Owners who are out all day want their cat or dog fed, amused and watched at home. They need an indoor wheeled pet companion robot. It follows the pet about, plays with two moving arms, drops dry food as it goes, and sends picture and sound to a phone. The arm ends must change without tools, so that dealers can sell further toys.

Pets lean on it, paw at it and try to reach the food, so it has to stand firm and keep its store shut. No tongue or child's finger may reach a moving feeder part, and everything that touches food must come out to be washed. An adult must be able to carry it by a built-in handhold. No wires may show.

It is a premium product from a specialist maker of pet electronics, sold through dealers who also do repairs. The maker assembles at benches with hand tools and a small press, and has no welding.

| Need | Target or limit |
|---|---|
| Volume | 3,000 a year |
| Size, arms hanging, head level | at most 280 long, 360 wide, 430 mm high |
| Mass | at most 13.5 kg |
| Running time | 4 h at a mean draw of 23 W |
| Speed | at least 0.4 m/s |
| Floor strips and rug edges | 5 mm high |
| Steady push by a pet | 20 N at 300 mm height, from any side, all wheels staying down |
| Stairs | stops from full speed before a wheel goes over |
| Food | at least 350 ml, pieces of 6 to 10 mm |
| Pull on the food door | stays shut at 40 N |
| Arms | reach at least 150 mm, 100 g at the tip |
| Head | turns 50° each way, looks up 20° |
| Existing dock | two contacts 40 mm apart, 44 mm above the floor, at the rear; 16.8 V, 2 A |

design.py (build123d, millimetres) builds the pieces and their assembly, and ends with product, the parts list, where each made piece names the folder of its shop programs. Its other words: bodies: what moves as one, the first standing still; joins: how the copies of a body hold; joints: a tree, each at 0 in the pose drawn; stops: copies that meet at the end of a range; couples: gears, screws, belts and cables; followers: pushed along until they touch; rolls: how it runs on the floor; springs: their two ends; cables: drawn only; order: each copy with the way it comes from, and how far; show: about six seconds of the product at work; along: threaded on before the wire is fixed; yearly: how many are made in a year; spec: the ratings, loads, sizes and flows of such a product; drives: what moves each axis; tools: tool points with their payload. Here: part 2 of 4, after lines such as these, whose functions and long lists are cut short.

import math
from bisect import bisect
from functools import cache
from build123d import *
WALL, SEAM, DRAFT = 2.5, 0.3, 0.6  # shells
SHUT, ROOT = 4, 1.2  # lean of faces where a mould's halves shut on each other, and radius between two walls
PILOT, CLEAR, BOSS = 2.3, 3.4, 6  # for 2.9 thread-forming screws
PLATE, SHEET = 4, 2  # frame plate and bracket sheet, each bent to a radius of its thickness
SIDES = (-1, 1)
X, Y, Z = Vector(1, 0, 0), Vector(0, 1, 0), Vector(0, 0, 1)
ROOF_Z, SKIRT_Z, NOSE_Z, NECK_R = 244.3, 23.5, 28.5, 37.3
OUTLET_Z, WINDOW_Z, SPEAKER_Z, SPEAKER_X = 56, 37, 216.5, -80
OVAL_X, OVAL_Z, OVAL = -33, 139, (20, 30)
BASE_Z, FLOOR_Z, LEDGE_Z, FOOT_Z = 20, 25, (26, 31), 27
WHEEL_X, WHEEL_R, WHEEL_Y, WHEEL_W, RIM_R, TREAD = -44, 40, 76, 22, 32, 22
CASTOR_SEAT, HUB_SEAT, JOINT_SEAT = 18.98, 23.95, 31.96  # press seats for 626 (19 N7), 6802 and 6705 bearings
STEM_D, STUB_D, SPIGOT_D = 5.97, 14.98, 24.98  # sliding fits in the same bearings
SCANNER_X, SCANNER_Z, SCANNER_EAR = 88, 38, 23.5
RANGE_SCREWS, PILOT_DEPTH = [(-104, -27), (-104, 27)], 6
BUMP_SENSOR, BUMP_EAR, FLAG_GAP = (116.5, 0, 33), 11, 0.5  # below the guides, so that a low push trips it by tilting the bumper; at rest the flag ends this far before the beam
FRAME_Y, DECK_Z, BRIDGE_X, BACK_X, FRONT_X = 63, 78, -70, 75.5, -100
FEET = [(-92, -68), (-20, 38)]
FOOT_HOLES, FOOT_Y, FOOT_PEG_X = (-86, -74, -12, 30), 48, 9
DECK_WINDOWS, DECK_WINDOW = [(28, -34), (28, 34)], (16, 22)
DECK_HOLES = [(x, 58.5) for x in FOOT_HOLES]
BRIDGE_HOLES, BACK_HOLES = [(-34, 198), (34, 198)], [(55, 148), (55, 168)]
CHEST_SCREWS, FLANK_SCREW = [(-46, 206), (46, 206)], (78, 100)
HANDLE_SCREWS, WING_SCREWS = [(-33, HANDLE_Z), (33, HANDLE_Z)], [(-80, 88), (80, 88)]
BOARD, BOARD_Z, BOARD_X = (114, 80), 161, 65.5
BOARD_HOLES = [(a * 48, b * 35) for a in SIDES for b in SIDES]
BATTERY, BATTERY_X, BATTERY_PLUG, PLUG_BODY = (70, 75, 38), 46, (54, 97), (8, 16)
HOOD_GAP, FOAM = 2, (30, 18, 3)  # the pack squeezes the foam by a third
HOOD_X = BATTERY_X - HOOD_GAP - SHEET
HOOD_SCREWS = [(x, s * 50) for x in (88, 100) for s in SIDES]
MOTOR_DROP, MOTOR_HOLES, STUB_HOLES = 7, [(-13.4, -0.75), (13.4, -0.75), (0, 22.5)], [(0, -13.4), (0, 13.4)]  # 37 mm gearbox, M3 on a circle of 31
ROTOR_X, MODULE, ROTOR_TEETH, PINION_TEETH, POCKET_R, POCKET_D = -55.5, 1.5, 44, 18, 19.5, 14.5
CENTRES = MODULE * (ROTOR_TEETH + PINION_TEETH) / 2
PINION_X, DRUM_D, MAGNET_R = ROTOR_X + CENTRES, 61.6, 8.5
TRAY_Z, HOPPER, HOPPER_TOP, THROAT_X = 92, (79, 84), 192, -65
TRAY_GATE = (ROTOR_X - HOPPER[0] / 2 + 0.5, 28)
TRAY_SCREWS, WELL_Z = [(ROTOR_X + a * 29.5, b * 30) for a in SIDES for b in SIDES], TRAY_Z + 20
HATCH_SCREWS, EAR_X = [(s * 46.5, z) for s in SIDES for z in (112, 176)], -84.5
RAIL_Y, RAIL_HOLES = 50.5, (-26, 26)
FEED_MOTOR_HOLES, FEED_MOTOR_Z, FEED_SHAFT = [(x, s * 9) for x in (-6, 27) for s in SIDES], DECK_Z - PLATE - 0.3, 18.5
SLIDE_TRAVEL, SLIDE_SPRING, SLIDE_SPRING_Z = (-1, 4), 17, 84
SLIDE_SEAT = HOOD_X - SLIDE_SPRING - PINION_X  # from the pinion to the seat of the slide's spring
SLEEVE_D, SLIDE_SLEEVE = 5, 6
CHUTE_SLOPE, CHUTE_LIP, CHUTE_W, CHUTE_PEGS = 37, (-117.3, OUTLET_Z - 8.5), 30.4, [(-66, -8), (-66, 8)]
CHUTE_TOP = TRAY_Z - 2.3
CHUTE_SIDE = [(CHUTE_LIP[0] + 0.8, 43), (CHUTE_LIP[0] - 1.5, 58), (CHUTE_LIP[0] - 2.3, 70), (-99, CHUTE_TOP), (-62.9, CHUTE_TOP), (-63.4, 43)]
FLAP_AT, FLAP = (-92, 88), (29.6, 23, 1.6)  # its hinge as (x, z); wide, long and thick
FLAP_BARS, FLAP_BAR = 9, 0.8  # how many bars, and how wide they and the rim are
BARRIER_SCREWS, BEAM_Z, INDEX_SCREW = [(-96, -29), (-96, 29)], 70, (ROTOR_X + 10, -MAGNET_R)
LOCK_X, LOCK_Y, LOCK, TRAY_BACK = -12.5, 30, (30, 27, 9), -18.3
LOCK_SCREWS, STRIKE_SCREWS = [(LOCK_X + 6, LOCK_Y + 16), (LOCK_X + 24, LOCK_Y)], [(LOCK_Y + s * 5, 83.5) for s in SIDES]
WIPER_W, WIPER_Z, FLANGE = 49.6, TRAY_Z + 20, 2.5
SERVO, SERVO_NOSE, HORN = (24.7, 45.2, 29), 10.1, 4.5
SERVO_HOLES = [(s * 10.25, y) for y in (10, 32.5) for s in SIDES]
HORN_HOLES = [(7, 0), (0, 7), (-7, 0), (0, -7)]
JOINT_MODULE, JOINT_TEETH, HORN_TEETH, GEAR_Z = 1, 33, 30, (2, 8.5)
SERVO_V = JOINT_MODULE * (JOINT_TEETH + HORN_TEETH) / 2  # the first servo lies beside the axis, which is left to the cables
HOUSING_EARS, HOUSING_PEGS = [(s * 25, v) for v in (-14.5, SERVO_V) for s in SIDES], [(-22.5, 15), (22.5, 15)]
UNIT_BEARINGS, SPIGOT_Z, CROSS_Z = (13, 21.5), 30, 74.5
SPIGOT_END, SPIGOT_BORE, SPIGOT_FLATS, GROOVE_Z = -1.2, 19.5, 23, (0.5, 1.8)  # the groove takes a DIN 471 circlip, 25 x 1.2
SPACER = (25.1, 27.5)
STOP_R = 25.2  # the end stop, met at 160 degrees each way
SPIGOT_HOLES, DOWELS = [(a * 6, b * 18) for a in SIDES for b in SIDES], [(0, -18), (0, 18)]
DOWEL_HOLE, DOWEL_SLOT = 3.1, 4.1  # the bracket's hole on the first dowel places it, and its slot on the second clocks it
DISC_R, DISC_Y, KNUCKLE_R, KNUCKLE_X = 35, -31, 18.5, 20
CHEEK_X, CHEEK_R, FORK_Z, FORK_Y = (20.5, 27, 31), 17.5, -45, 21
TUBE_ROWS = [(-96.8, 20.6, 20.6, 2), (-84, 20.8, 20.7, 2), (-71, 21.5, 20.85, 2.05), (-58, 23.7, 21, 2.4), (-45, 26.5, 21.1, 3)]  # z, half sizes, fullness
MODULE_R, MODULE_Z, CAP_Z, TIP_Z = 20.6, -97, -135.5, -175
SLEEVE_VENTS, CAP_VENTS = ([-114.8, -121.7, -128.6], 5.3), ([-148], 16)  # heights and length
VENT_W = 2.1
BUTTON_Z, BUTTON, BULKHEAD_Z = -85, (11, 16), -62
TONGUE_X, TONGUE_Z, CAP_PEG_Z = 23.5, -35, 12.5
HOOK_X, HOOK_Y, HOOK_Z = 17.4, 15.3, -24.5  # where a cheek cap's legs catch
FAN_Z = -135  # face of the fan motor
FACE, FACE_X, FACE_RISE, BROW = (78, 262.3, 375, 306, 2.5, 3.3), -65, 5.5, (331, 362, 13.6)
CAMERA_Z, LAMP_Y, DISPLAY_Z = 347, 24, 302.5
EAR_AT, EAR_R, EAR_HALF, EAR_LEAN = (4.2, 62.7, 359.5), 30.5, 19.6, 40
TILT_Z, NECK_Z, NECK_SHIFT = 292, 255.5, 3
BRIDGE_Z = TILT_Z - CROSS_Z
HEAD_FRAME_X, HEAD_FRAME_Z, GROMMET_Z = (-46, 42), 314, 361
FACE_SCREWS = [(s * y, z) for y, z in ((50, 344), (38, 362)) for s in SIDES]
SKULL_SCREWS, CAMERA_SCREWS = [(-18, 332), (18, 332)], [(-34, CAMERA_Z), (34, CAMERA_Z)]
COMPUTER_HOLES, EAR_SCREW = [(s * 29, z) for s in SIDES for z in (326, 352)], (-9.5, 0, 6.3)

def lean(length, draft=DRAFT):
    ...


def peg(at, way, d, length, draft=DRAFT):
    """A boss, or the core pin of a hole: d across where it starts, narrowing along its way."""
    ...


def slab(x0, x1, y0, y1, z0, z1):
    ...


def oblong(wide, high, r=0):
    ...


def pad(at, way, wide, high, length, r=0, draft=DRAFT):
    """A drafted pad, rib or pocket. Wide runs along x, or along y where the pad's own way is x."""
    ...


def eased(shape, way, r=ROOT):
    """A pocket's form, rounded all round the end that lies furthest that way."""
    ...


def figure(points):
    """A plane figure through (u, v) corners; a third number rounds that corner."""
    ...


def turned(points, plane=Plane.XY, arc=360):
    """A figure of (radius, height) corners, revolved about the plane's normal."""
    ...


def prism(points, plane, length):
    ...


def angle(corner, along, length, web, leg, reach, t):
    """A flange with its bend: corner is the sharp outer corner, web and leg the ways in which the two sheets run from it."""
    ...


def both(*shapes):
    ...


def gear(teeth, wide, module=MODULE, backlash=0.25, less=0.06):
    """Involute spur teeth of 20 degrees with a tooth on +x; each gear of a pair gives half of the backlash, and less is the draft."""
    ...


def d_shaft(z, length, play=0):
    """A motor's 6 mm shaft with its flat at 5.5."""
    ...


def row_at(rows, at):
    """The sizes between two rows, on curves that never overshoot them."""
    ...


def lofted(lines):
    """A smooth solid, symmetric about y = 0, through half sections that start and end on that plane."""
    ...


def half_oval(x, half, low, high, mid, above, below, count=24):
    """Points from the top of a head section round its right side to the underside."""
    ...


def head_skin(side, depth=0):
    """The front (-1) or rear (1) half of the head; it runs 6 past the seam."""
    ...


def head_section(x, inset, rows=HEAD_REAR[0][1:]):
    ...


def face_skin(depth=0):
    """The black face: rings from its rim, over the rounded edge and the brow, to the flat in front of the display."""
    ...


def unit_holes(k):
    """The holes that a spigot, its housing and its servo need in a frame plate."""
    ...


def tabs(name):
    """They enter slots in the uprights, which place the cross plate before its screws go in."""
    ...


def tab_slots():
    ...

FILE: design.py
def upright(side):
    low, front, bend = FOOT_Z + 2 * PLATE, FRONT_X + 2 * PLATE, FRAME_Y + PLATE
    outline = [(front, low), (WHEEL_X - 19, low), (WHEEL_X - 19, 22.5, 9), (WHEEL_X + 19, 22.5, 9), (WHEEL_X + 19, low), (FEET[1][1], low), (FEET[1][1], 48, 4), (68, 48, 5),
               (68, 118, 3), (80, 118, 4), (80, 194, 6), (36, 228, 10), (-36, 228, 10), (-68, 200, 20), (front, 150, 20)]
    with BuildPart() as plate:
        with BuildSketch(Plane.XZ.offset(-bend)):
            add(figure(outline))
            with Locations((16, 110)):
                RectangleRounded(52, 36, 8, mode=Mode.SUBTRACT)  # a finger reaches the plugs
            for holes, d in ((DECK_HOLES + BRIDGE_HOLES + BACK_HOLES, 4.5), ([(OVAL_X, OVAL_Z)], 3), ([(WHEEL_X, WHEEL_R)], 12.2)):
                with Locations(holes):
                    Circle(d / 2, mode=Mode.SUBTRACT)
            for holes, d in ((MOTOR_HOLES, CLEAR), (STUB_HOLES, 3)):
                with Locations([(WHEEL_X + u, WHEEL_R + v) for u, v in holes]):
                    Circle(d / 2, mode=Mode.SUBTRACT)
        extrude(amount=PLATE)
        add([angle((x0, bend, FOOT_Z), X, x1 - x0, Z, -Y, 27, PLATE) for x0, x1 in FEET])
        add(angle((FRONT_X, FRAME_Y, FLANK_SCREW[1] - 12), Z, 24, X, Y, 21, PLATE))
        add([*(peg((x, FOOT_Y, FOOT_Z - 1), Z, 4, 6, 0) for x in FOOT_HOLES), peg((FRONT_X - 1, *FLANK_SCREW), X, CLEAR, 6, 0)], mode=Mode.SUBTRACT)
        add([*tab_slots(), peg((FOOT_PEG_X, FOOT_Y, FOOT_Z - 1), Z, 4.3, 6, 0)], mode=Mode.SUBTRACT)
        if side < 0:
            mirror(about=Plane.XZ, mode=Mode.REPLACE)
        add(unit_holes(int(side > 0)), mode=Mode.SUBTRACT)
    return plate.part


@cache
def make_left_upright():
    return upright(-1)


@cache
def make_right_upright():
    return upright(1)


def cross_holes(holes):
    return both(*(peg((x, FRAME_Y + 1, z), -Y, 4, PLATE + 2, 0) for x, z in holes))


@cache
def make_deck():
    half, gap = FRAME_Y - 2 * PLATE, CHUTE_W / 2 + 2.4
    edge = [(-72.5, gap, 3), (FRONT_X, gap, 1), (FRONT_X, half, 4), (BATTERY_X + BATTERY[0], half, 4)]
    middle, travel = PINION_X + sum(SLIDE_TRAVEL) / 2, SLIDE_TRAVEL[1] - SLIDE_TRAVEL[0]
    with BuildPart() as deck:
        with BuildSketch(Plane.XY.offset(DECK_Z - PLATE)):
            add(figure([*edge, *((x, -y, r) for x, y, r in edge[::-1])]))
            with Locations(DECK_WINDOWS):
                RectangleRounded(*DECK_WINDOW, 5, mode=Mode.SUBTRACT)  # wires from below
            with Locations([(middle + x, y) for x, y in FEED_MOTOR_HOLES]):
                SlotOverall(SLEEVE_D + travel, SLEEVE_D + 0.3, mode=Mode.SUBTRACT)  # they guide the feeder's motor, and end its travel
            with Locations((middle, 0)):
                SlotOverall(7 + travel, 7, mode=Mode.SUBTRACT)
            tapped = [INDEX_SCREW, *BARRIER_SCREWS, *LOCK_SCREWS, *HOOD_SCREWS, *((ROTOR_X + x, s * RAIL_Y) for x in RAIL_HOLES for s in SIDES)]
            for holes, d in ((tapped, 3), (CHUTE_PEGS, 4.3)):
                with Locations(holes):
                    Circle(d / 2, mode=Mode.SUBTRACT)
        extrude(amount=PLATE)
        add([*tabs("deck"), *both(*(angle((x0, FRAME_Y, DECK_Z), X, x1 - x0, -Y, -Z, 26, PLATE) for x0, x1 in FEET))])
        add(cross_holes(DECK_HOLES), mode=Mode.SUBTRACT)
    return deck.part


@cache
def make_bridge():
    half, front, rear = FRAME_Y - 2 * PLATE, BRIDGE_X + 2 * PLATE, SERVO_V + 20.5
    with BuildPart() as bridge:
        with BuildSketch(Plane.XY.offset(BRIDGE_Z - PLATE)):
            add(figure([(front, -half), (rear, -half, 4), (rear, half, 4), (front, half)]))
        extrude(amount=PLATE)
        add([*tabs("bridge"), *both(*(angle((x - 10, FRAME_Y, BRIDGE_Z), X, 20, -Y, -Z, 26, PLATE) for x, _ in BRIDGE_HOLES))])
        add([angle((BRIDGE_X, y - 8, BRIDGE_Z), Y, 16, X, -Z, 22.5, PLATE) for y, _ in CHEST_SCREWS])
        add([*cross_holes(BRIDGE_HOLES), *unit_holes(2), *(peg((BRIDGE_X - 1, y, z), X, CLEAR, 5.5, 0) for y, z in CHEST_SCREWS)], mode=Mode.SUBTRACT)
    return bridge.part


@cache
def make_back_plate():
    half = FRAME_Y - 2 * PLATE
    edge = [(44, 121, 3), (44, DECK_Z + 3, 3), (88, DECK_Z + 3, 4), (88, 114, 4), (half, 114, 4), (half, 214, 8)]
    with BuildPart() as plate:
        with BuildSketch(Plane.YZ.offset(BACK_X - PLATE)):
            add(figure([*edge, *((-y, z, r) for y, z, r in edge[::-1])]))
            with Locations(BATTERY_PLUG):
                RectangleRounded(PLUG_BODY[0] + 0.2, PLUG_BODY[1] + 0.2, 1, mode=Mode.SUBTRACT)
            driver = [*CHEST_SCREWS, *((s * FLANK_SCREW[0], FLANK_SCREW[1]) for s in SIDES)]
            for holes, d in ((HANDLE_SCREWS, 4), (WING_SCREWS, 3), (driver, 8), ([(y, BOARD_Z + z) for y, z in BOARD_HOLES], 4.2)):
                with Locations(holes):
                    Circle(d / 2, mode=Mode.SUBTRACT)
        extrude(amount=PLATE)
        add([*tabs("back plate"), *both(angle((BACK_X, FRAME_Y, 141), Z, 34, -Y, -X, 27, PLATE))])
        add(cross_holes(BACK_HOLES), mode=Mode.SUBTRACT)
    return plate.part


@cache
def make_battery_hood():
    """A steel hat that stands clear of the pack and holds it by foam; its tab stops the pack, and seats the feeder's spring."""
    top, side, front, long = DECK_Z + BATTERY[2] + HOOD_GAP + SHEET, BATTERY[1] / 2 + HOOD_GAP, HOOD_X + 2 * SHEET, 60
    with BuildPart() as hood:
        add(slab(front, front + long, SHEET - side, side - SHEET, top - SHEET, top))
        add(both(angle((front, side + SHEET, top), X, long, -Y, -Z, top - DECK_Z - 2 * SHEET, SHEET), angle((front, side, DECK_Z), X, long, Z, Y, 15.5, SHEET)))
        add(angle((HOOD_X, -15, top), Y, 30, X, -Z, top - DECK_Z - 0.5, SHEET))
        add(peg((HOOD_X, 0, SLIDE_SPRING_Z), X, 4.2, SHEET, 0), mode=Mode.SUBTRACT)
        with Locations([(x, y, DECK_Z) for x, y in HOOD_SCREWS]):
            Hole(CLEAR / 2, 5)
    return hood.part


@cache
def make_main_board():
    with BuildPart() as board:
        with BuildSketch():
            RectangleRounded(*BOARD, 2)
            with Locations(BOARD_HOLES):
                Circle(1.6, mode=Mode.SUBTRACT)
        extrude(amount=1.6)
    return board.part


# ---------------------------------------------------------------- feeder
def funnel(grow):
    """The hopper's room: a throat over the rear pockets, a funnel and the bin."""
    def section(z, x0, x1, half, r0, r1, more):
        corners = [(x0 - more, -half - more, r0 + more), (x1 + more, -half - more, r1 + more), (x1 + more, half + more, r1 + more), (x0 - more, half + more, r0 + more)]
        return (Pos(0, 0, z) * figure(corners)).outer_wire()
    throat, long, wide = (THROAT_X, THROAT_X + 37, 27, 1.5, 22), HOPPER[0] / 2 - 1.8, HOPPER[1] / 2 - 1.8
    bin_at = lambda z: section(z, ROTOR_X - long, ROTOR_X + long, wide, 7, 7, grow - lean(HOPPER_TOP - z))
    return Solid.make_loft([section(TRAY_Z + 8, *throat, grow - 0.17), section(TRAY_Z + 24 - 0.4 * grow, *throat, grow), bin_at(TRAY_Z + 48 - 0.4 * grow), bin_at(HOPPER_TOP + 1)], ruled=True)


def wiper_notch():
    return pad((THROAT_X, 0, WIPER_Z - 8), Z, 8, WIPER_W + 1.4, 8, draft=SHUT)


@cache
def make_hopper():
    with BuildPart() as under:
        add(pad((ROTOR_X, 0, TRAY_Z), Z, *(size - 2 * lean(HOPPER_TOP - TRAY_Z) - 3 for size in HOPPER), 50, 6.3))
        add(funnel(1.8) & slab(-110, 0, -50, 50, TRAY_Z + 13, TRAY_Z + 60), mode=Mode.SUBTRACT)
        add([peg((x, y, WELL_Z), Z, BOSS - 0.4, 32, -DRAFT) for x, y in TRAY_SCREWS], mode=Mode.SUBTRACT)
    with BuildPart() as hopper:
        add(pad((ROTOR_X, 0, HOPPER_TOP), -Z, *HOPPER, HOPPER_TOP - TRAY_Z, 8.8))
        add(both(pad((EAR_X, 45.5, HOPPER_TOP), -Z, 3.4, 12, 86)))
        add([funnel(0), under.part], mode=Mode.SUBTRACT)
        add([pad((ROTOR_X + HOPPER[0] / 2, 0, TRAY_Z), Z, 10, 32, 10.7, draft=3), wiper_notch()], mode=Mode.SUBTRACT)  # for the pinion and the wiper
        add([*(peg((x, y, WELL_Z), Z, PILOT + 0.1, 14) for x, y in TRAY_SCREWS), *(peg((EAR_X - 3, y, z), X, CLEAR, 6, 0) for y, z in HATCH_SCREWS)], mode=Mode.SUBTRACT)
    return hopper.part


@cache
def make_hopper_lid():
    with BuildPart() as lid:
        add(pad((ROTOR_X, 0, HOPPER_TOP), Z, *HOPPER, 1.8, 8.8))
        add(pad((ROTOR_X, 0, HOPPER_TOP), -Z, HOPPER[0] - 4, HOPPER[1] - 4, 5, 6.8))
        add(pad((ROTOR_X, 0, HOPPER_TOP), -Z, HOPPER[0] - 7, HOPPER[1] - 7, 6, 5.3, -DRAFT), mode=Mode.SUBTRACT)
        add(pad((ROTOR_X + HOPPER[0] / 2, 0, HOPPER_TOP), Z, 6, 24, 1.8, 2))  # thumb tab
    return lid.part


def tray_back(z, side):
    """Where the front (-1) or rear (1) face of the wall that carries the lock's hook lies at that height."""
    return TRAY_BACK + side * (1 - lean(TRAY_Z - 2 - z))


def tray_tunnel():
    return pad((ROTOR_X, 0, DECK_Z), Z, 110, 79, TRAY_Z - DECK_Z - 2, draft=SHUT)


@cache
def make_hopper_tray():
    """The drawer's floor, on two runners that straddle the chute."""
    high = TRAY_Z - DECK_Z
    with BuildPart() as tray:
        add([pad((ROTOR_X, 0, DECK_Z), Z, HOPPER[0] - 2, 90, 2, 4), pad((ROTOR_X, 0, DECK_Z), Z, HOPPER[0] - 2, 82.3, high)])
        add(tray_tunnel(), mode=Mode.SUBTRACT)
        add(pad((TRAY_GATE[0] + 1, TRAY_GATE[1], TRAY_Z - 2), Z, 2, 6, 2))  # the gate's land
        add(pad((TRAY_BACK, LOCK_Y + 0.3, TRAY_Z - 2), -Z, 2, 19.6, high - 4))
        add([pad((ROTOR_X - POCKET_R - 2, 0, TRAY_Z - 2), Z, 22, 18, 2, 7, 0), pad((PINION_X, 0, TRAY_Z - 2), Z, 20, 28, 2, 3, 0)], mode=Mode.SUBTRACT)
        add([peg((ROTOR_X, 0, TRAY_Z), Z, 8, 9), *(peg((x, y, TRAY_Z), Z, 9.6, WELL_Z - TRAY_Z) for x, y in TRAY_SCREWS)])
        add([peg((ROTOR_X, 0, TRAY_Z - 2), Z, 4.4, 9), *(peg((x, y, TRAY_Z - 2), Z, 6.4, WELL_Z - TRAY_Z) for x, y in TRAY_SCREWS)], mode=Mode.SUBTRACT)
        add([peg((TRAY_BACK - 2, y, z), X, CLEAR, 4, 0) for y, z in STRIKE_SCREWS], mode=Mode.SUBTRACT)
        with Locations([(x, y, WELL_Z) for x, y in TRAY_SCREWS]):
            Hole(CLEAR / 2, 4)
    return tray.part


@cache
def make_food_rotor():
    """Four pockets in a toothed drum, a stirrer on the hub, and round the hub the seats of four index magnets, where the tray's floor shuts them in."""
    with BuildPart() as rotor:
        add(gear(ROTOR_TEETH, 6))
        add(peg((0, 0, 6), Z, DRUM_D, 6.2, 1))
        add([peg((0, 0, 12.2), Z, 11, 14, 8), pad((0, 0, 12.2), Z, 15, 2, 18)])
        with BuildPart(mode=Mode.SUBTRACT):
            add(peg((0, 0, 0), Z, DRUM_D - 4, 10.2))
            add(peg((0, 0, 0), Z, 11.8, 11, -DRAFT), mode=Mode.SUBTRACT)
            with PolarLocations(POCKET_R, 4, 45):
                add([peg((0, 0, 0), Z, POCKET_D + 3.4, 11, -DRAFT), pad((8.2, 0, 0), Z, 6, 1.4, 11, draft=-DRAFT)], mode=Mode.SUBTRACT)
            with PolarLocations(MAGNET_R, 4):
                add(turned([(1.47, 0), (2.9, 0), (3.05, 11), (1, 11), (1.1, 3.2), (1.47, 3.2)]), mode=Mode.SUBTRACT)
        with PolarLocations(POCKET_R, 4, 45):
            add(peg((0, 0, 0), Z, POCKET_D + 0.4, 13, 1), mode=Mode.SUBTRACT)
        add(turned([(0, 0), (4.15, 0), (4.05, 11), (1.8, 23), (0, 23)]), mode=Mode.SUBTRACT)
    return rotor.part


@cache
def make_feeder_pinion():
    """Its collar runs on the rotor's drum and so sets the gears' centres, wherever the latch holds the drawer."""
    end = FEED_MOTOR_Z + FEED_SHAFT - TRAY_Z - 1
    with BuildPart() as pinion:
        add(gear(PINION_TEETH, 6, less=0).rotate(Axis.Z, 180 / PINION_TEETH))
        add([peg((0, 0, 6), Z, 2 * CENTRES - DRUM_D, 2.5, 0), peg((0, 0, 0), -Z, 10.7, 10)])
        add([turned([(0, 8.5), (9.5, 8.5), (9.4, end + 3), (0, end + 3)]), peg((0, 0, -10), Z, 6.8, end + 3.5, 5), d_shaft(end - 7, 7, 0.1), peg((0, 0, end), Z, CLEAR, 4, 0)], mode=Mode.SUBTRACT)
    return pinion.part


@cache
def make_motor_slide():
    """It lies on the deck and carries the feeder's motor; if tooth meets tooth it gives way until the motor turns. It also keeps crumbs out of the slots."""
    face, thick = SLIDE_SEAT, FEED_MOTOR_Z + SLIDE_SLEEVE - DECK_Z
    high = SLIDE_SPRING_Z - DECK_Z
    with BuildPart() as slide:
        add(pad((face / 2 - 7, 0, 0), Z, face + 14, 28, thick, 2, 0))
        add([pad((face - 1.2, 0, 0), Z, 2.4, 9, high + 4), peg((face - 1, 0, high), X, 4.4, 5, 0)])
        add(prism([(face - 14, 1), (face - 1, 1), (face - 1, high + 3)], Plane.XZ.offset(-3), 6) & pad((face - 8, 0, 0), Z, 16, 1.8, high + 4))
        for holes, d in ((FEED_MOTOR_HOLES, SLEEVE_D + 0.1), ([(0, 0)], 6.6)):
            with Locations(holes):
                Hole(d / 2, 3)
    return slide.part


@cache
def make_slide_spring():
    with BuildPart() as spring:
        Cylinder(3.25, SLIDE_SPRING, align=(Align.CENTER, Align.CENTER, Align.MIN))
        Hole(2.45)
    return spring.part


@cache
def make_wiper():
    """A silicone clip on the throat's front wall; its lip levels the pockets over the whole of their track."""
    with BuildPart() as wiper:
        with BuildSketch(Plane.XZ):
            with Locations((0, WIPER_Z)):
                add(figure([(1.4, 3), (-0.05, 3), (-0.05, 0), (-1.65, 0), (-1.65, 2.9), (-3.1, 2.9), (-3.1, -1.5), (-1.6, -1.5), (-1.3, -7.4), (-0.3, -7.4), (0, -1.5), (1.4, -1.5)]))
        extrude(amount=WIPER_W / 2, both=True)
    return wiper.part


@cache
def make_drawer_rail():
    with BuildPart() as rail:
        with BuildSketch(Plane.YZ):
            add(figure([(-5.2, 0), (4.3, 0), (4.25, 3.9), (-8.97, 3.9), (-9, 2.3), (-5.23, 2.3)]))
        extrude(amount=34, both=True)
        with Locations([(x, 0, 0) for x in RAIL_HOLES]):
            Hole(CLEAR / 2, 5)
    return rail.part


def chute_floor(x):
    return CHUTE_LIP[1] + lean(x - CHUTE_LIP[0], CHUTE_SLOPE)


def trough(grow):
    """The chute's room, grown into its walls; its round corners lie above those of the outlet."""
    start, end, half, low = -125, -58, CHUTE_W / 2 + grow, -1.25 * grow
    section = figure([(-half, low, 6.2 + grow), (half, low, 6.2 + grow), (half + lean(50), 50), (-half - lean(50), 50)])
    return Solid.extrude(Plane(origin=(start, 0, chute_floor(start)), x_dir=Y, z_dir=X) * section, (end - start, 0, chute_floor(end) - chute_floor(start)))


def flap_notch():
    x, z = FLAP_AT
    return prism([(x - 1.8, z + 3), (x - 1.65, z - 1.65, 1.5), (x + 1.65, z - 1.65, 1.5), (x + 1.8, z + 3)], Plane.XZ.offset(-25), 50)


@cache
def make_chute():
    """It stands on four ribs and two pegs, is held down by the drawer, and lifts out through the hatch to be washed."""
    top = CHUTE_TOP
    with BuildPart() as chute:
        add(trough(1.8) & prism(CHUTE_SIDE, Plane.XZ.offset(-25), 50))
        add([pad((x, 0, top), -Z, 1.8, 40.4, top - DECK_Z) for x in (-97, -84)])
        add([peg((x, y, top), -Z, 4.3, top - DECK_Z + 3) for x, y in CHUTE_PEGS])
        add([trough(0) & pad((-100, 0, top), -Z, 70, 40, 50), flap_notch(), peg((BARRIER_SCREWS[0][0], -20, BEAM_Z), Y, 4, 40, 0)], mode=Mode.SUBTRACT)
    return chute.part


def flap_lean():
    """How far forward the flap hangs when its lower edge lies on the chute's floor."""
    (x, z), (_, long, thick) = FLAP_AT, FLAP
    clear = (z - chute_floor(x)) * math.cos(math.radians(CHUTE_SLOPE))
    return math.degrees(math.acos(clear / math.hypot(long, thick / 2)) + math.atan2(thick / 2, long)) - CHUTE_SLOPE


@cache
def make_chute_flap():
    """A light grille, whose rim lies back from its bars. One piece of food swings it out through the light barrier's beam; a finger or tongue from outside presses it shut on the floor."""
    wide, long, thick = FLAP
    outline = figure([(-wide / 2, 0), (-wide / 2, -long, 7), (wide / 2, -long, 7), (wide / 2, 0)])
    with BuildPart() as flap:
        with BuildSketch(Plane.YZ):
            with GridLocations((wide - FLAP_BAR) / (FLAP_BARS - 1), 0, FLAP_BARS, 1):
                Rectangle(FLAP_BAR, 2 * long)
            add(outline, mode=Mode.INTERSECT)
        extrude(amount=thick / 2, both=True)
        with BuildSketch(Plane.YZ):
            add(outline)
            offset(amount=-FLAP_BAR, mode=Mode.SUBTRACT)
        extrude(amount=FLAP_BAR / 2, both=True)
        add(peg((0, -wide / 2 - 2.6, 0), Y, 3, wide + 5.2, 0))
    return flap.part

# ---------------------------------------------------------------- two-axis unit
@cache
def make_joint_housing():
    """Two bearing seats over the spigot's gear, and a lobe that covers the servo's pinion."""
    (low, high), r, lobe = UNIT_BEARINGS, JOINT_SEAT / 2, Plane((0, SERVO_V, 0))
    with BuildPart() as stop:  # so that a pet can't twist the wires off
        add(pad((0, -STOP_R - 1.6, 0), Z, 12.6, 3.9, SPIGOT_Z + SHEET - 0.3))
        add(pad((0, -22, 0), Z, 2.8, 9, high + 3))
        fillet(edges(Select.NEW).sort_by(SortBy.LENGTH)[-2:], ROOT)
    with BuildPart() as housing:
        with BuildSketch():
            Circle(24)
            with Locations((0, SERVO_V)):
                Circle(19.7)
            for (u, v), wide in [*((p, 9) for p in HOUSING_EARS), *((p, 6) for p in HOUSING_PEGS)]:
                add(Pos(u, v) * Rot(0, 0, math.degrees(math.atan2(v * (v != SERVO_V), u))) * Pos(-5, 0) * oblong(10 + wide, wide, wide / 2))
        extrude(amount=3)
        add([turned([(0, 3), (24, 3), (23.6, 9.5, 3), (18.8, 14.5, 2), (18.6, high + 4), (0, high + 4)]), turned([(0, 3), (19.7, 3), (19.5, 14, 3), (0, 14)], lobe)])
        add([peg((u, v, 0), -Z, 3, 2.5, 2) for u, v in HOUSING_PEGS])
        add([stop.part, pad((0, -24.5, 0), Z, 12, 5, 3)])
        add(turned([(0, 0), (21.6, 0), (21.3, 8.4, ROOT), (17.2, low - 1), (16.5, low - 0.5), (r, low), (r, low + 4), (14.35, low + 4), (14.3, high), (r, high), (r, high + 3.6), (16.4, high + 4), (0, high + 4)]), mode=Mode.SUBTRACT)
        add(turned([(0, 0), (17.3, 0), (17.1, 11.6, 0.8), (0, 11.6)], lobe), mode=Mode.SUBTRACT)
        with Locations(HOUSING_EARS):
            Hole(CLEAR / 2, 4)
    return housing.part


@cache
def make_spigot():
    """It slides through two 6705 bearings and drives by two flats; the cables pass along its bore with their plugs on."""
    end, top, r, bore = SPIGOT_END, UNIT_BEARINGS[1] + 4, SPIGOT_D / 2, SPIGOT_BORE / 2
    with BuildPart() as spigot:
        with BuildSketch(Plane.XZ):
            add(figure([(bore, end + 0.5), (bore + 0.5, end), (r - 0.6, end), (r, end + 0.6), (r, GROOVE_Z[0]), (11.95, GROOVE_Z[0]), (11.95, GROOVE_Z[1]), (r, GROOVE_Z[1]), (r, top), (13.5, top), (13.5, top + 0.5),
                        (22, top + 0.5), (22, SPIGOT_Z), (bore + 0.5, SPIGOT_Z), (bore, SPIGOT_Z - 0.5)]))
        revolve()
        add([slab(s * SPIGOT_FLATS / 2, s * 15, -10, 10, end, GEAR_Z[1] + 0.3) for s in SIDES], mode=Mode.SUBTRACT)
        with Locations([(u, v, SPIGOT_Z) for u, v in SPIGOT_HOLES + DOWELS]):
            Hole(1.5, 5)
    return spigot.part


@cache
def make_bearing_spacer():
    """One stands between the inner rings, and one between them and the gear."""
    with BuildPart() as spacer:
        with BuildSketch():
            Circle(SPACER[1] / 2)
            Circle(SPACER[0] / 2, mode=Mode.SUBTRACT)
        extrude(amount=UNIT_BEARINGS[0] - GEAR_Z[1])
    return spacer.part


def joint_teeth(teeth, z0, z1):
    return Pos(0, 0, z0) * gear(teeth, z1 - z0, JOINT_MODULE, 0.2, 0)


def gear_bore(z0, z1):
    return peg((0, 0, z0), Z, 25.1, z1 - z0, 0) & slab(-SPIGOT_FLATS / 2 - 0.05, SPIGOT_FLATS / 2 + 0.05, -15, 15, z0, z1)


@cache
def make_joint_gear():
    with BuildPart() as wheel:
        add(joint_teeth(JOINT_TEETH, *GEAR_Z).rotate(Axis.Z, 90))
        add(gear_bore(*GEAR_Z), mode=Mode.SUBTRACT)
    return wheel.part


@cache
def make_horn_pinion():
    """A pilot centres it on the horn; its teeth take up what the servo's place and height stray by."""
    face = HORN - PLATE
    with BuildPart() as pinion:
        add(joint_teeth(HORN_TEETH, GEAR_Z[0] + 1, GEAR_Z[1]))
        add([peg((0, 0, face), Z, 20, 3, 0), peg((0, 0, face), -Z, 6.9, 1, 0)])
        with Locations(HORN_HOLES):
            Hole(1.4, 12)
    return pinion.part


@cache
def make_servo_bracket():
    outer, tail = SERVO[2] / 2 + SHEET, SERVO_HOLES[0][1]
    with BuildPart() as bracket:
        with BuildSketch(Plane.XY.offset(SPIGOT_Z)):
            RectangleRounded(2 * (outer - 2 * SHEET), 46, 5)
            RectangleRounded(6, STOP_R + 2.4, 1, align=(Align.CENTER, Align.MIN))  # it meets the housing's end stop
            RectangleRounded(16, 25, 6, mode=Mode.SUBTRACT)
            for holes, d in ((SPIGOT_HOLES, CLEAR), (DOWELS[:1], DOWEL_HOLE)):
                with Locations(holes):
                    Circle(d / 2, mode=Mode.SUBTRACT)
            with Locations(DOWELS[1]):
                SlotOverall(DOWEL_SLOT, DOWEL_HOLE, rotation=90, mode=Mode.SUBTRACT)
        extrude(amount=SHEET)
        add([angle((s * outer, -13.5, SPIGOT_Z), Y, 27, X * -s, Z, CROSS_Z - SPIGOT_Z - tail + 3.5, SHEET) for s in SIDES])
        add([peg((-20, u, CROSS_Z - v), X, d, 40, 0) for (u, v), d in [((0, 0), 22), *((p, 2.4) for p in SERVO_HOLES)]], mode=Mode.SUBTRACT)
    return bracket.part


# ---------------------------------------------------------------- arm
def knuckle_form(inset):
    """The disc and the knuckle's tongue, from the parting at x = 0 outward; y runs out along the swing axis."""
    r, back = KNUCKLE_R - inset, DISC_Y - bool(inset) * 2
    cone = turned([(0, back), (DISC_R - inset, back), (DISC_R - inset, DISC_Y + 1), (33 - inset, -23), (28 - inset, 0), (25 - inset, 20), (0, 20)], Plane(origin=(0, 0, 0), x_dir=-X, z_dir=Y))
    s, c = math.sin(math.radians(28)), math.cos(math.radians(28))
    with BuildPart() as form:
        with BuildSketch(Plane.YZ):
            with BuildLine():
                Polyline((0, -r), (-26, -r), (-26, r * c + (26 + r * s) * s / c), (r * s, r * c))
                ThreePointArc((r * s, r * c), (r, 0), (0, -r))
            make_face()
        extrude(amount=KNUCKLE_X - inset, taper=1)
        if inset:
            fillet(faces().sort_by(Axis.X)[-1].edges().sort_by(Axis.Y)[1:], ROOT)
        add(prism([(0, back), (40, back), (40, -23.7 - inset), (0, -23 - inset)], Plane.XY.offset(-40), 80))
        if not inset:
            fillet([edge for edge in edges(Select.NEW) if edge.center().Z < r], ROOT)
        add(cone, mode=Mode.INTERSECT)
        if inset:
            fillet(max(edges().filter_by_position(Axis.Y, -27, -24), key=lambda edge: edge.length), ROOT)
    return form.part


def knuckle_slot():
    return slab(-1, 2, -3, 12, -20, -11)  # the wires' way into the arm


@cache
def make_knuckle_half():
    leg, screws = SERVO[2] / 2 + SHEET, [Vector(0, -v, u) for u, v in SERVO_HOLES[:2]]
    with BuildPart() as half:
        add(knuckle_form(0))
        add(knuckle_form(2), mode=Mode.SUBTRACT)
        add([peg(at + X * leg, X, 6, 2.5, 0) for at in screws])
        add([peg((leg - 1, 0, 0), X, 21, 6, 0), *(peg(at + X * (leg - 1), X, 2.4, 6, 0) for at in screws), *(peg(at + X * (leg + 1.7), X, 4.3, 3, 0) for at in screws)], mode=Mode.SUBTRACT)
        add(knuckle_slot(), mode=Mode.SUBTRACT)
    return half.part


@cache
def make_knuckle_counter_half():
    return mirror(make_knuckle_half(), Plane.YZ)


def fork_form(inset):
    """Half of the fork, from the parting at x = 0 outward: square at the knuckle, rounded where the tube joins it."""
    sections = [Pos(0, 0, z) * oblong(2 * (x - inset), 2 * (y - inset), r - inset) for z, x, y, r in ((FORK_Z - inset, 26.5, 21.2, 15), (-30, 27.5, 21.3, 9), (21, 27.5, 21.3, 9))]
    with BuildPart() as form:
        with BuildSketch(Plane.YZ):
            with BuildLine():
                Polyline((CHEEK_R - inset, 0), (FORK_Y - inset, -20), (FORK_Y - inset, FORK_Z - 3), (inset - FORK_Y, FORK_Z - 3), (inset - FORK_Y, -20), (inset - CHEEK_R, 0))
                ThreePointArc((inset - CHEEK_R, 0), (0, CHEEK_R - inset), (CHEEK_R - inset, 0))
            make_face()
        extrude(amount=26.6 - inset, taper=DRAFT)
        add(Solid.make_loft([s.outer_wire() for s in sections], ruled=True), mode=Mode.INTERSECT)
    return form.part


def fork_room(inset):
    """The fork's hollow, less the cheek and the seat of the tube's tongue."""
    back, more = CHEEK_X[0] + 2.2 - inset, 2 * inset
    return fork_form(inset).cut(pad((back, 0, 0), X, 60, 39.2 + more, 12, draft=-DRAFT), pad((back, 0, FORK_Z), X, 10 + more, 2 * (TONGUE_Z - FORK_Z + 4) + more, 9, draft=-DRAFT))


def fork_gaps():
    """The room between the cheeks; the outer wall stands 8 higher than the inner one."""
    return [prism([(-1, z), (CHEEK_X[0], z + 0.2), (CHEEK_X[0], 30), (-1, 30)], Plane.XZ.offset(y), wide) for z, y, wide in ((-20, -15, 40), (-12, -25, 11))]


def cheek_oval(x, inset, length, draft=DRAFT):
    r = CHEEK_R - 0.4 - inset
    return pad((x, 0, -12.7), X, 2 * r, 2 * r + 25.4, length, r, draft)


@cache
def make_fork_half():
    """The fork parts in the middle, so that each half goes onto one of the servo's horns."""
    inner, seam = CHEEK_X[:2]
    with BuildPart() as half:
        add([fork_form(0), cheek_oval(inner + 0.5, 0, seam - inner - 0.5)])
        add([fork_room(2.2), *fork_gaps(), prism([(-1, FORK_Z + 0.3), (26, FORK_Z), (26, -50), (-1, -50)], Plane.XZ.offset(-25), 50)], mode=Mode.SUBTRACT)
        add(cheek_oval(inner + 2.5, 2.3, 9, -DRAFT) & pad((inner, 0, 0), X, 50, 39, 12, draft=-DRAFT), mode=Mode.SUBTRACT)
        add(pad((TONGUE_X - 0.5, 0, FORK_Z), X, 10.4, 2 * (TONGUE_Z - FORK_Z + 4), 9, draft=-DRAFT), mode=Mode.SUBTRACT)
        add([peg((inner, 0, 0), -X, 20, inner - SERVO[2] / 2 - HORN, 0), peg((TONGUE_X, 0, TONGUE_Z), -X, BOSS + 0.2, 10), peg((inner + 2, 0, CAP_PEG_Z), X, 5.6, seam - inner - 2.3)])
        add([peg((15, 0, 0), X, 7, 9, 0), *(peg((15, u, v), X, 2.9, 9, 0) for u, v in HORN_HOLES), peg((TONGUE_X, 0, TONGUE_Z), -X, PILOT + 0.1, 11)], mode=Mode.SUBTRACT)
        add([pad((25, s * (HOOK_Y + 2.2), HOOK_Z), -X, 4.4, 2, 24.8 - HOOK_X) & fork_form(1) for s in SIDES])  # ribs for the cap's hooks
        add([peg((seam, 0, CAP_PEG_Z), -X, 3, 3.5, 0), *(slab(23.5, seam + 1, s * 13.1, s * HOOK_Y, HOOK_Z - 2.5, HOOK_Z + 2.5) for s in SIDES)], mode=Mode.SUBTRACT)
    return half.part


@cache
def make_fork_counter_half():
    return mirror(make_fork_half(), Plane.YZ)


@cache
def make_cheek_cap():
    back, face = CHEEK_X[1:]
    with BuildPart() as room:
        add(cheek_oval(back - 1, 2, face - back - 1, 0))
        fillet(room.faces().sort_by(Axis.X)[-1].edges(), 1.9)
    with BuildPart() as cap:
        add(cheek_oval(back, 0.06, face - back, 0))
        fillet(cap.faces().sort_by(Axis.X)[-1].edges(), 3.9)
        add(room.part, mode=Mode.SUBTRACT)
        add(turned([(0, -1), (1.4, -1), (1.4, 4), (1.1, 4.5), (0, 4.5)], Plane(origin=(face - 2, 0, CAP_PEG_Z), z_dir=-X)))
        add([pad((face - 1.6, s * (HOOK_Y - 0.75), HOOK_Z), -X, 1.3, 4.4, face + 0.4 - HOOK_X) for s in SIDES])  # spring legs
        add([prism([(HOOK_X + x, s * (HOOK_Y + y)) for x, y in ((0, -0.9), (0, 0.65), (-0.3, 0.65), (-2, -0.35), (-2, -0.9))], Plane.XY.offset(HOOK_Z - 1.5), 3) for s in SIDES])  # barbs
    return cap.part


def tube_form(inset, z0, z1):
    rings = []
    for z in (z0 + (z1 - z0) * k / 6 for k in range(7)):
        a, b, n = row_at(TUBE_ROWS, z)
        rings.append([Vector(p.Z, p.Y, z) for p in half_oval(0, b - inset, inset - a, a - inset, 0, n, n, count=12)])
    return lofted(rings)


def button(x, length, grow=0):
    return pad((x, 0, BUTTON_Z), -X, BUTTON[0] + 2 * grow, BUTTON[1] + 2 * grow, length, BUTTON[0] / 2 + grow, 0)


@cache
def make_arm_tube():
    low, high = TUBE_ROWS[0][0], TUBE_ROWS[-1][0]
    with BuildPart() as tube:
        add(tube_form(0, low, high))
        add([eased(tube_form(2.4, BULKHEAD_Z + 2, high + 1), -Z), eased(peg((0, 0, low), Z, 36.8, BULKHEAD_Z - low, 0.8), Z)], mode=Mode.SUBTRACT)
        tongues = [prism([(s * (TONGUE_X - 0.1), high - 4), (s * 24.6, high - 4), (s * 25.8, high), (s * 25.6, TONGUE_Z + 3.6), (s * (TONGUE_X + 0.05), TONGUE_Z + 3.6)], Plane.XZ.offset(-6), 12) for s in SIDES]
        add([tongue & pad((0, 0, high - 4), Z, 60, 10.1, 20) for tongue in tongues])
        add([peg((-30, 0, TONGUE_Z), X, CLEAR, 60, 0), peg((0, 0, BULKHEAD_Z - 1), Z, 10.1, 5, 0), button(-15, 10, 0.25)], mode=Mode.SUBTRACT)
    return tube.part


def vents(heights, long, wide):
    """Seven slots to each quarter of the module."""
    # they run along that quarter's slide and not to the axis
    return [pad((s * 12.7, 3.85 * k, z) if along_x else (3.85 * k, s * 12.7, z), (X if along_x else Y) * s, wide, long - VENT_W + wide, 12, wide / 2, 0)
            for along_x in (True, False) for s in SIDES for k in range(-3, 4) for z in heights]


def tongue_slit():
    return (button(-14, 6, 1.3) + slab(-20, -14, -5.1, 5.1, BUTTON_Z, BULKHEAD_Z - 4)) - (button(-13, 8, 0.2) + slab(-21, -13, -4, 4, BUTTON_Z, BULKHEAD_Z))


@cache
def make_module_sleeve(vent=VENT_W):
    """Its spigot enters the arm tube, where the button on a spring tongue catches in the window."""
    top = BULKHEAD_Z - 0.5
    with BuildPart() as sleeve:
        with BuildSketch(Plane.XZ):
            add(figure([(5.05, top), (17.3, top), (17.8, top - 1), (18.2, MODULE_Z), (MODULE_R, MODULE_Z), (MODULE_R, CAP_Z), (19.65, CAP_Z), (19.6, CAP_Z + 2.6), (18.7, CAP_Z + 2.6), (18, MODULE_Z - 2, ROOT), (16.5, MODULE_Z - 2), (16.15, top - 2, ROOT),
                        (10, top - 2, ROOT), (9.3, FAN_Z + 4), (7.96, FAN_Z + 4), (7.8, FAN_Z + 20), (7.2, FAN_Z + 20), (6.7, top - 2), (5.05, top - 2)]))  # the motor's socket
        revolve()
        add((button(-16.8, 5) & turned([(17, BUTTON_Z + 8), (20.4, BUTTON_Z + 1.5), (20.4, BUTTON_Z - 9), (17, BUTTON_Z - 9)])))
        add([tongue_slit(), slab(-20, -17.3, -4.5, 4.5, BUTTON_Z + 7.5, BULKHEAD_Z - 4)], mode=Mode.SUBTRACT)  # the tongue, thinned where it bends
        add(vents(*SLEEVE_VENTS, vent), mode=Mode.SUBTRACT)
    return sleeve.part


@cache
def make_module_cap(vent=VENT_W):
    edge = lambda inset: [(0, TIP_Z + inset), (MODULE_R - inset, TIP_Z + inset, 7 - inset), (MODULE_R - inset, CAP_Z), (0, CAP_Z)]
    with BuildPart() as grooves:
        with PolarLocations(18.2, 24):
            add(Rot(0, 0, 42) * pad((0, 0, TIP_Z - 1), Z, 9.4, 2.1, 7, draft=2))
        add(turned(edge(0.6)), mode=Mode.SUBTRACT)
    with BuildPart() as cap:
        with BuildSketch(Plane.XZ):
            add(figure([*edge(0)[:3], (19.62, CAP_Z), (19.57, CAP_Z + 2.5), (18.6, CAP_Z + 2.5), (18, TIP_Z + 2.2, 4.6), (0, TIP_Z + 2.2)]))
        revolve()
        add([*vents(*CAP_VENTS, vent), *grooves.solids()], mode=Mode.SUBTRACT)
    return cap.part


@cache
def make_impeller():
    with BuildPart() as impeller:
        add(turned([(0, -12), (0.9, -12), (1.2, -16), (2.6, -20), (16, -20), (16, -18.6), (3.8, -18.6), (2.7, -15), (2.4, -3), (0, -3)]))
        with PolarLocations(12, 11):
            add(Rot(0, 0, 25) * pad((0, 0, -19), Z, 7.4, 1.3, 14))
        add(peg((0, 0, -3), -Z, 1.97, 7, 0), mode=Mode.SUBTRACT)
    return impeller.part


# ---------------------------------------------------------------- neck and head
def neck_floor_holes(z):
    """The bracket, the head's cable and the screws' steel sleeves pass through the floors of the neck cover and the collar."""
    return [slab(-14.2, 14.2, -19.6, 19.6, z - 1, z + 3), slab(14, 17, -2.2, 2.2, z - 1, z + 3), *(peg((v, u, z - 1), Z, SLEEVE_D + 0.2, 4, 0) for u, v in SPIGOT_HOLES)]


def neck_cone(inset, z0, z1):
    ring = lambda z, f: Wire([Edge.make_circle(NECK_R - 3.3 * f - inset, Plane((NECK_SHIFT * f, 0, z)))])
    return Solid.make_loft([ring(z, (z - 243) / (NECK_Z - 243)) for z in (z0, z1)], ruled=True)


@cache
def make_neck_cover():
    floor = BRIDGE_Z + SPIGOT_Z + SHEET
    with BuildPart() as cover:
        add(neck_cone(0, 242.2, NECK_Z))
        add([eased(neck_cone(2.2, 241, floor), Z), peg((NECK_SHIFT, 0, floor + 2), Z, 62, 5, -2), *neck_floor_holes(floor)], mode=Mode.SUBTRACT)
    return cover.part


@cache
def make_neck_collar():
    floor = BRIDGE_Z + SPIGOT_Z + SHEET + 2
    with BuildPart() as collar:
        add(turned([(0, floor), (30.7, floor), (30.8, NECK_Z), (34, NECK_Z), (33.7, 268), (31.8, 268), (31.6, NECK_Z + 2), (28.8, NECK_Z + 2), (28.7, floor + 2), (0, floor + 2)], Plane((NECK_SHIFT, 0, 0))))
        add(neck_floor_holes(floor), mode=Mode.SUBTRACT)
    return collar.part


@cache
def make_head_frame():
    """Not seen from outside: its legs take the tilt servo's horns, its flanges the two shells."""
    (front, rear), top, leg = HEAD_FRAME_X, HEAD_FRAME_Z, SERVO[2] / 2 + HORN + SHEET
    half, low = leg - 2 * SHEET, top + SHEET + 4
    with BuildPart() as frame:
        add(slab(front + 2 * SHEET, rear - 2 * SHEET, -half, half, top - SHEET, top))
        add(both(angle((-13, leg, top), X, 26, -Y, -Z, top - TILT_Z, SHEET), peg((0, leg, TILT_Z), -Y, 26, SHEET, 0)))
        add([angle((front, -half, top - SHEET), Y, 2 * half, X, Z, 12, SHEET), angle((rear, -half, top - SHEET), Y, 2 * half, -X, Z, 12, SHEET)])
        add(prism([(-56, low, 4), (56, low, 4), (56, 350, 4), (42, 368, 4), (-42, 368, 4), (-56, 350, 4)], Plane.YZ.offset(front), SHEET))
        add(prism([(-25, low, 3), (25, low, 3), (25, 340, 4), (-25, 340, 4)], Plane.YZ.offset(rear - SHEET), SHEET))
        add([peg((u, -25, TILT_Z + v), Y, 2.9, 50, 0) for u, v in HORN_HOLES], mode=Mode.SUBTRACT)
        add([peg((x - 3, y, z), X, d, 6, 0) for x, holes, d in ((front, FACE_SCREWS, CLEAR), (front, COMPUTER_HOLES, 4.2), (front, [(0, GROMMET_Z)], 8), (rear, SKULL_SCREWS, 4.2)) for y, z in holes], mode=Mode.SUBTRACT)
    return frame.part


def ear_plane(side):
    return Plane(origin=(EAR_AT[0], side * EAR_AT[1], EAR_AT[2]), x_dir=X, z_dir=(0, side * math.sin(math.radians(EAR_LEAN)), math.cos(math.radians(EAR_LEAN))))


def neck_opening(grow=0):
    return pad((2.5, 0, 250), Z, 101 + 2 * grow, 76 + 2 * grow, 32, 38 + grow, 0)


def face_pocket(inset):
    return lofted([head_section(x, inset - flare, FACE) for x, flare in ((-80, 0.35), (FACE_X, 0))])


@cache
def make_head_front():
    wall, (u, _, under) = FACE_X + WALL, EAR_SCREW
    with BuildPart() as room:
        add(head_skin(-1, WALL))
        add(slab(-90, wall, -100, 100, 250, 390), mode=Mode.SUBTRACT)
        fillet(edges(Select.NEW), ROOT)
        add([peg((HEAD_FRAME_X[0], y, z), -X, BOSS, 18, -DRAFT) for y, z in FACE_SCREWS], mode=Mode.SUBTRACT)
        add([peg((wall + 4.5, y, z), -X, 4.6, 6, -DRAFT) for y, z in CAMERA_SCREWS], mode=Mode.SUBTRACT)
        add([ear_plane(s) * pad((u + 4, 0, under + 4), -X, 9, 8, 45, draft=-DRAFT) for s in SIDES], mode=Mode.SUBTRACT)  # seats for the ears' screws
    with BuildPart() as shell:
        add(head_skin(-1))
        add(prism([(-0.1, 250), (-0.1, 390), (-78, 390), (-73, 375), (-67, 352, 80), (-67, 250)], Plane.XZ.offset(-100), 200), mode=Mode.INTERSECT)
        add(lofted([head_section(-1.5, 1.4), head_section(2.6, 1.5)]) - slab(-2, 4, -50, 50, 250, 280))  # lip
        add([room.part, face_pocket(-0.15), neck_opening()], mode=Mode.SUBTRACT)
        add([pad((wall + 1, 0, DISPLAY_Z), -X, 111, 60, 5, 3, 0), *(peg((wall + 1, y, CAMERA_Z), -X, d, 5, 0) for y, d in ((0, 12.4), (-LAMP_Y, 5.4), (LAMP_Y, 5.4)))], mode=Mode.SUBTRACT)
        add([*(peg((HEAD_FRAME_X[0], y, z), -X, PILOT + 0.1, 16) for y, z in FACE_SCREWS), *(peg((wall + 4.5, y, z), -X, 1.75, 5.5) for y, z in CAMERA_SCREWS)], mode=Mode.SUBTRACT)
        add([ear_plane(s) * pad((u + 8, 0, under - 8), Z, 16 + CLEAR, CLEAR, 24, CLEAR / 2, 0) for s in SIDES], mode=Mode.SUBTRACT)  # slots for the ears' screws
    return shell.part


@cache
def make_head_rear():
    wells = [Vector(HEAD_FRAME_X[1], y, z) for y, z in SKULL_SCREWS]
    with BuildPart() as shell:
        add(head_skin(1))
        add(slab(0.1, 80, -100, 100, 250, 390), mode=Mode.INTERSECT)
        add(head_skin(1, WALL).cut(*(peg(at, X, 9.6, 32, -DRAFT) for at in wells)), mode=Mode.SUBTRACT)
        add([lofted([head_section(-1, 1.2), head_section(2.9, 1.3)]) - slab(-2, 4, -48, 48, 250, 280), neck_opening()], mode=Mode.SUBTRACT)
        add([*(peg(at + X * 2, X, 6.4, 32, -DRAFT) for at in wells), *(peg(at - X, X, CLEAR, 4, 0) for at in wells)], mode=Mode.SUBTRACT)
    return shell.part


def ear_form(inset):
    with BuildPart() as form:
        with BuildSketch():
            Ellipse(EAR_HALF - inset, EAR_R - inset)
            split(bisect_by=Plane.XZ, keep=Keep.TOP)
        revolve(axis=Axis.X)
    return form.part


@cache
def make_right_ear():
    u, local = EAR_SCREW[0], ear_plane(1).location.inverse()
    with BuildPart() as ear:
        add(ear_form(0))
        add(slab(-30, 30, -35, 35, 1, 35), mode=Mode.INTERSECT)
        add(ear_form(2) - peg((u, 0, 0), Z, 5.4, 30, -DRAFT), mode=Mode.SUBTRACT)
        add(local * head_skin(-1, -0.03) & slab(-30, -EAR_AT[0], -40, 40, -5, 40), mode=Mode.SUBTRACT)
        add(local * lofted([head_section(x, -0.05) for x in (-0.05, 35)]), mode=Mode.SUBTRACT)  # the rear shell slides in under it
        add(peg((u, 0, 5), Z, PILOT + 0.2, 17), mode=Mode.SUBTRACT)
    return ear.part


@cache
def make_left_ear():
    return mirror(make_right_ear(), Plane.XZ)


@cache
def make_face_lens():
    with BuildPart() as lens:
        add(face_skin())
        add(slab(-95, FACE_X, -90, 90, 250, 390), mode=Mode.INTERSECT)
        add(face_skin(2), mode=Mode.SUBTRACT)
        add([peg((-90, y, CAMERA_Z), X, d, 22, 0) for y, d in ((0, 9.4), (-LAMP_Y, 5.4), (LAMP_Y, 5.4))], mode=Mode.SUBTRACT)
    return lens.part


# ---------------------------------------------------------------- bought parts
def screw(d, length, head, high, point=0):
    """The head bears on z = 0; a point makes it a thread-forming screw."""
    tip = [(d / 10, -length), (d / 2, point - length)] if point else [(d * 0.38, -length), (d / 2, d * 0.12 - length)]
    with BuildPart() as part:
        add(turned([(0, -length), *tip, (d / 2, 0), (head / 2, 0), (head / 2, high * 0.4), (head * 0.3, high), (0, high)]))
        with BuildSketch(Plane.XY.offset(high)):
            RegularPolygon(d * 0.38, 6)
        extrude(amount=-high * 0.6, mode=Mode.SUBTRACT)
    return part.part


def ring(bore, outside, wide):
    return turned([(bore / 2, 0), (outside / 2, 0), (outside / 2, wide), (bore / 2, wide)])


def pin(d, long, chamfer):
    return turned([(0, 0), (d / 2 - chamfer, 0), (d / 2, chamfer), (d / 2, long - chamfer), (d / 2 - chamfer, long), (0, long)])


def grommet(bore, hole, wide):
    lip = hole / 2 + 0.7
    return turned([(bore / 2, -1), (lip, -1), (lip, 0), (hole / 2, 0), (hole / 2, wide), (lip, wide), (lip - 0.4, wide + 0.8), (bore / 2, wide + 0.8)])


def clinch_nut(d):
    return turned([(d / 2, -0.9), (2.1, -0.9), (2.1, 0), (3.15, 0), (3.15, 1.5), (d / 2, 1.5)])


def unit(shapes, holes=()):
    with BuildPart() as part:
        add(shapes)
        if holes:
            add(holes, mode=Mode.SUBTRACT)
    return part.part


def tapped(d, pitch, holes, z0, z1):
    return [{"male": False, "d": d, "pitch": pitch, "from": [u, v, z0], "to": [u, v, z1]} for u, v in holes]


def make_servo_case():
    wide, long, deep = SERVO
    holes = [peg((u, v, z), way, 2, 5.5, 0) for u, v in SERVO_HOLES for z, way in ((0, -Z), (-deep, Z))]
    return unit([pad((0, long / 2 - SERVO_NOSE, 0), -Z, wide, long, deep, 2, 0)], [peg((0, 0, 1), -Z, 6.1, deep + 2, 0), *holes])


def make_servo_output():
    horns = [peg((0, 0, z), way, 20, HORN - 0.5, 0) for z, way in ((0.5, Z), (-SERVO[2] - 0.5, -Z))]
    return unit([*horns, peg((0, 0, 1), -Z, 6, SERVO[2] + 2, 0)], [peg((0, 0, HORN), -Z, 7, 1.5, 0), *(peg((u, v, 6), -Z, 2.5, 42, 0) for u, v in HORN_HOLES)])


def make_wheel_motor():
    cans = [peg((0, MOTOR_DROP, z), -Z, d, long, 0) for z, d, long in ((0, 37, 24), (-24, 33, 23), (-47, 30, 12))]
    return unit([*cans, peg((0, 0, 0), Z, 12, 6, 0)], [peg((0, 0, 6), -Z, 6.06, 16, 0), *(peg((u, v, 0), -Z, 3, 6.5, 0) for u, v in MOTOR_HOLES)])


def make_wheel_shaft():
    return unit([peg((0, 0, -9.9), Z, 6, 24.9, 0), d_shaft(15, 15)], [peg((0, 0, 30), -Z, 3, 8, 0)])


def make_feeder_motor():
    return unit([pad((14, 0, 0), -Z, 46, 32, 21.5, 3, 0), peg((37, 0, -12.7), X, 24.4, 31, 0)], [peg((0, 0, 0), -Z, 6.06, 15, 0), *(peg((u, v, 0), -Z, 3, 6, 0) for u, v in FEED_MOTOR_HOLES)])


def make_feeder_shaft():
    return unit([peg((0, 0, -14.9), Z, 6, 21.9, 0), d_shaft(7, FEED_SHAFT - 7)], [peg((0, 0, FEED_SHAFT), -Z, 3, 8, 0)])


def make_fan_motor():
    return unit([peg((0, 0, 0), Z, 15.55, 20, 0), peg((0, 0, 0), -Z, 5, 1.2, 0)], [peg((0, 0, -2), Z, 2.06, 17, 0)])


def make_fan_shaft():
    return unit([peg((0, 0, -10), Z, 2, 24.9, 0)])


def make_battery():
    with BuildPart() as pack:
        add(pad((BATTERY_X, 0, DECK_Z + BATTERY[2] / 2), X, BATTERY[1], BATTERY[2], BATTERY[0], 9, 0))
        fillet(pack.faces().sort_by(Axis.X)[0].edges(), 4)
    return pack.part


def make_battery_socket():
    wide, high = PLUG_BODY
    barbs = [prism([(s * (wide / 2 - 1), -PLATE - 0.05), (s * (wide / 2 + 0.6), -PLATE - 0.05), (s * (wide / 2 + 0.6), -PLATE - 0.5), (s * (wide / 2 - 1), -11)], Plane.XZ.offset(-2), 4) for s in SIDES]
    return unit([pad((0, 0, -12), Z, wide, high, 12, 1, 0), pad((0, 0, 0), Z, wide + 3, high + 3, 2, 2, 0), *barbs], [pad((0, 0, -5), Z, wide - 2, high - 2, 8, 1, 0)])


def make_battery_plug():
    wide, high = PLUG_BODY
    return unit([pad((0, 0, -5), Z, wide - 1.96, high - 1.96, 7, 1, 0), pad((0, 0, 2), Z, wide, high, 14, 2, 0)])


def make_scanner():
    ears = [peg((0, s * SCANNER_EAR, -1), Z, CLEAR, 5, 0) for s in SIDES]
    return unit([pad((0, 0, 0), Z, 38.6, 38.6, 21, 8, 0), pad((0, 0, 0), Z, 9, 55, 2, 4.5, 0), peg((0, 0, 21), Z, 35, 12.5, 0)], ears)


def make_range_sensor():
    low = 31
    shapes = [slab(-110.5, -100, -21, 21, low, WINDOW_Z + 6), slab(-108, -100, -31, 31, low, low + 2), pad((-110.5, 0, WINDOW_Z), -X, 37.4, 8.4, 4, 4.2, 0)]
    return unit(shapes, [peg((x, y, low - 1), Z, CLEAR, 5, 0) for x, y in RANGE_SCREWS])


def make_drop_sensor():
    return unit([slab(-6, 6, -5, 5, 0, 9), slab(6, 14, -4, 4, 0, 2), peg((0, 0, 0), -Z, 6.6, 3, 0)], [peg((10, 0, -1), Z, CLEAR, 5, 0)])


def make_bump_sensor():
    return unit([slab(-5, 5, -6, 6, 0, 12), slab(-4, 4, -BUMP_EAR - 4, BUMP_EAR + 4, 0, 2)], [slab(-6, 6, -1.6, 1.6, 4, 13), *(peg((0, s * BUMP_EAR, -1), Z, 3.2, 5, 0) for s in SIDES)])


def make_index_sensor():
    return unit([slab(-4, 4, -4, 4, 0, TRAY_Z - DECK_Z - 2.6), slab(4, 14, -4, 4, 0, 2)], [peg((10, 0, -1), Z, CLEAR, 5, 0)])


def make_light_barrier():
    y = BARRIER_SCREWS[1][1]
    return unit([slab(-4, 4, -23.5, 23.5, -25, 0), slab(-4, 4, -y - 4, y + 4, -FLANGE, 0)], [slab(-5, 5, -17.5, 17.5, -21, 1), *(peg((0, s * y, -3), Z, CLEAR, 5, 0) for s in SIDES)])


def make_lock():
    """With the battery out, a screwdriver reaches the lever of its manual release through the battery's bay."""
    (_, z), rear = STRIKE_SCREWS[0], LOCK_X + LOCK[0]
    body = slab(LOCK_X, rear, LOCK_Y - 5.5, LOCK_Y - 5.5 + LOCK[1], DECK_Z, DECK_Z + LOCK[2])
    lever = slab(rear, rear + 3, LOCK_Y - 5, LOCK_Y - 2, z - 2, z + 3)
    return unit([body, lever], [slab(LOCK_X, LOCK_X + 10, LOCK_Y - 4, LOCK_Y + 4, z - 2, z + 2), *(peg((x, y, DECK_Z), Z, CLEAR, LOCK[2], 0) for x, y in LOCK_SCREWS)])


def make_strike():
    (_, z), face = STRIKE_SCREWS[0], TRAY_BACK + 3
    plate = prism([(tray_back(z - 3.3, 1), z - 3.3), (face, z - 3.3), (face, z + 3.3), (tray_back(z + 3.3, 1), z + 3.3)], Plane.XZ.offset(-LOCK_Y - 8.5), 17)
    hook = slab(face, LOCK_X + 10, LOCK_Y - 3, LOCK_Y + 3, z - 1, z + 1)
    return unit([plate, hook], [slab(LOCK_X + 2, LOCK_X + 8, LOCK_Y - 1.5, LOCK_Y + 1.5, z - 2, z + 2), *(peg((face, y, z), -X, 3, 3, 0) for y, _ in STRIKE_SCREWS)])


def make_camera():
    x = FACE_X + WALL + 4.5
    barrels = [peg((x, y, CAMERA_Z), -X, d, long, 0) for y, d, long in ((0, 12, 7), (0, 9, 19), (-LAMP_Y, 5, 17.5), (LAMP_Y, 5, 17.5))]
    return unit([pad((x, 0, CAMERA_Z), X, 76, 15, 1.6, 2, 0), *barrels], [peg((x - 1, y, z), X, 2.4, 4, 0) for y, z in CAMERA_SCREWS])


def make_computer():
    x, z = HEAD_FRAME_X[0] + SHEET, (COMPUTER_HOLES[0][1] + COMPUTER_HOLES[1][1]) / 2
    shapes = [pad((x + 5, 0, z), X, 65, 33, 1.6, 3, 0), slab(x + 6.6, x + 9, -20, 20, z - 13, z + 13), *(slab(x + 9, x + 18, y - 0.6, y + 0.6, z - 13, z + 13) for y in range(-18, 19, 4))]
    return unit([*shapes, *(peg((x, y, h), X, 5, 5, 0) for y, h in COMPUTER_HOLES)], [peg((x - 1, y, h), X, 2.7, 9, 0) for y, h in COMPUTER_HOLES])


def make_nut(d, flats, high, collar=0):
    """A collar makes it a lock nut."""
    with BuildPart() as nut:
        with BuildSketch():
            RegularPolygon(flats / 2, 6, major_radius=False)
        extrude(amount=high)
        if collar:
            add(turned([(0, high), (flats / 2 - 0.25, high), (flats / 2 - 0.8, high + collar), (0, high + collar)]))
        Hole(d / 2)
    return nut.part


def make_switch():
    barbs = turned([(5, -3.05), (6.5, -3.05), (6.5, -3.5), (5.9, -7), (5, -7)]) & slab(-8, 8, -2, 2, -8, 0)
    return unit([turned([(0, -17), (4, -17), (4, -12), (5.95, -11), (5.95, 0), (7, 0), (7, 1.5), (5, 2), (4.5, 3.5), (0, 3.8)]), *barbs.solids()])


def make_window_grommet():
    layer = lambda z, grow, high: pad((0, 0, z), Z, DECK_WINDOW[0] + 2 * grow, DECK_WINDOW[1] + 2 * grow, high, 5 + grow, 0)
    return unit([layer(-PLATE - 1, 0.7, 1), layer(-PLATE, 0, PLATE), layer(0, 1.2, 1)], [layer(-PLATE - 1, -1, PLATE + 2)])
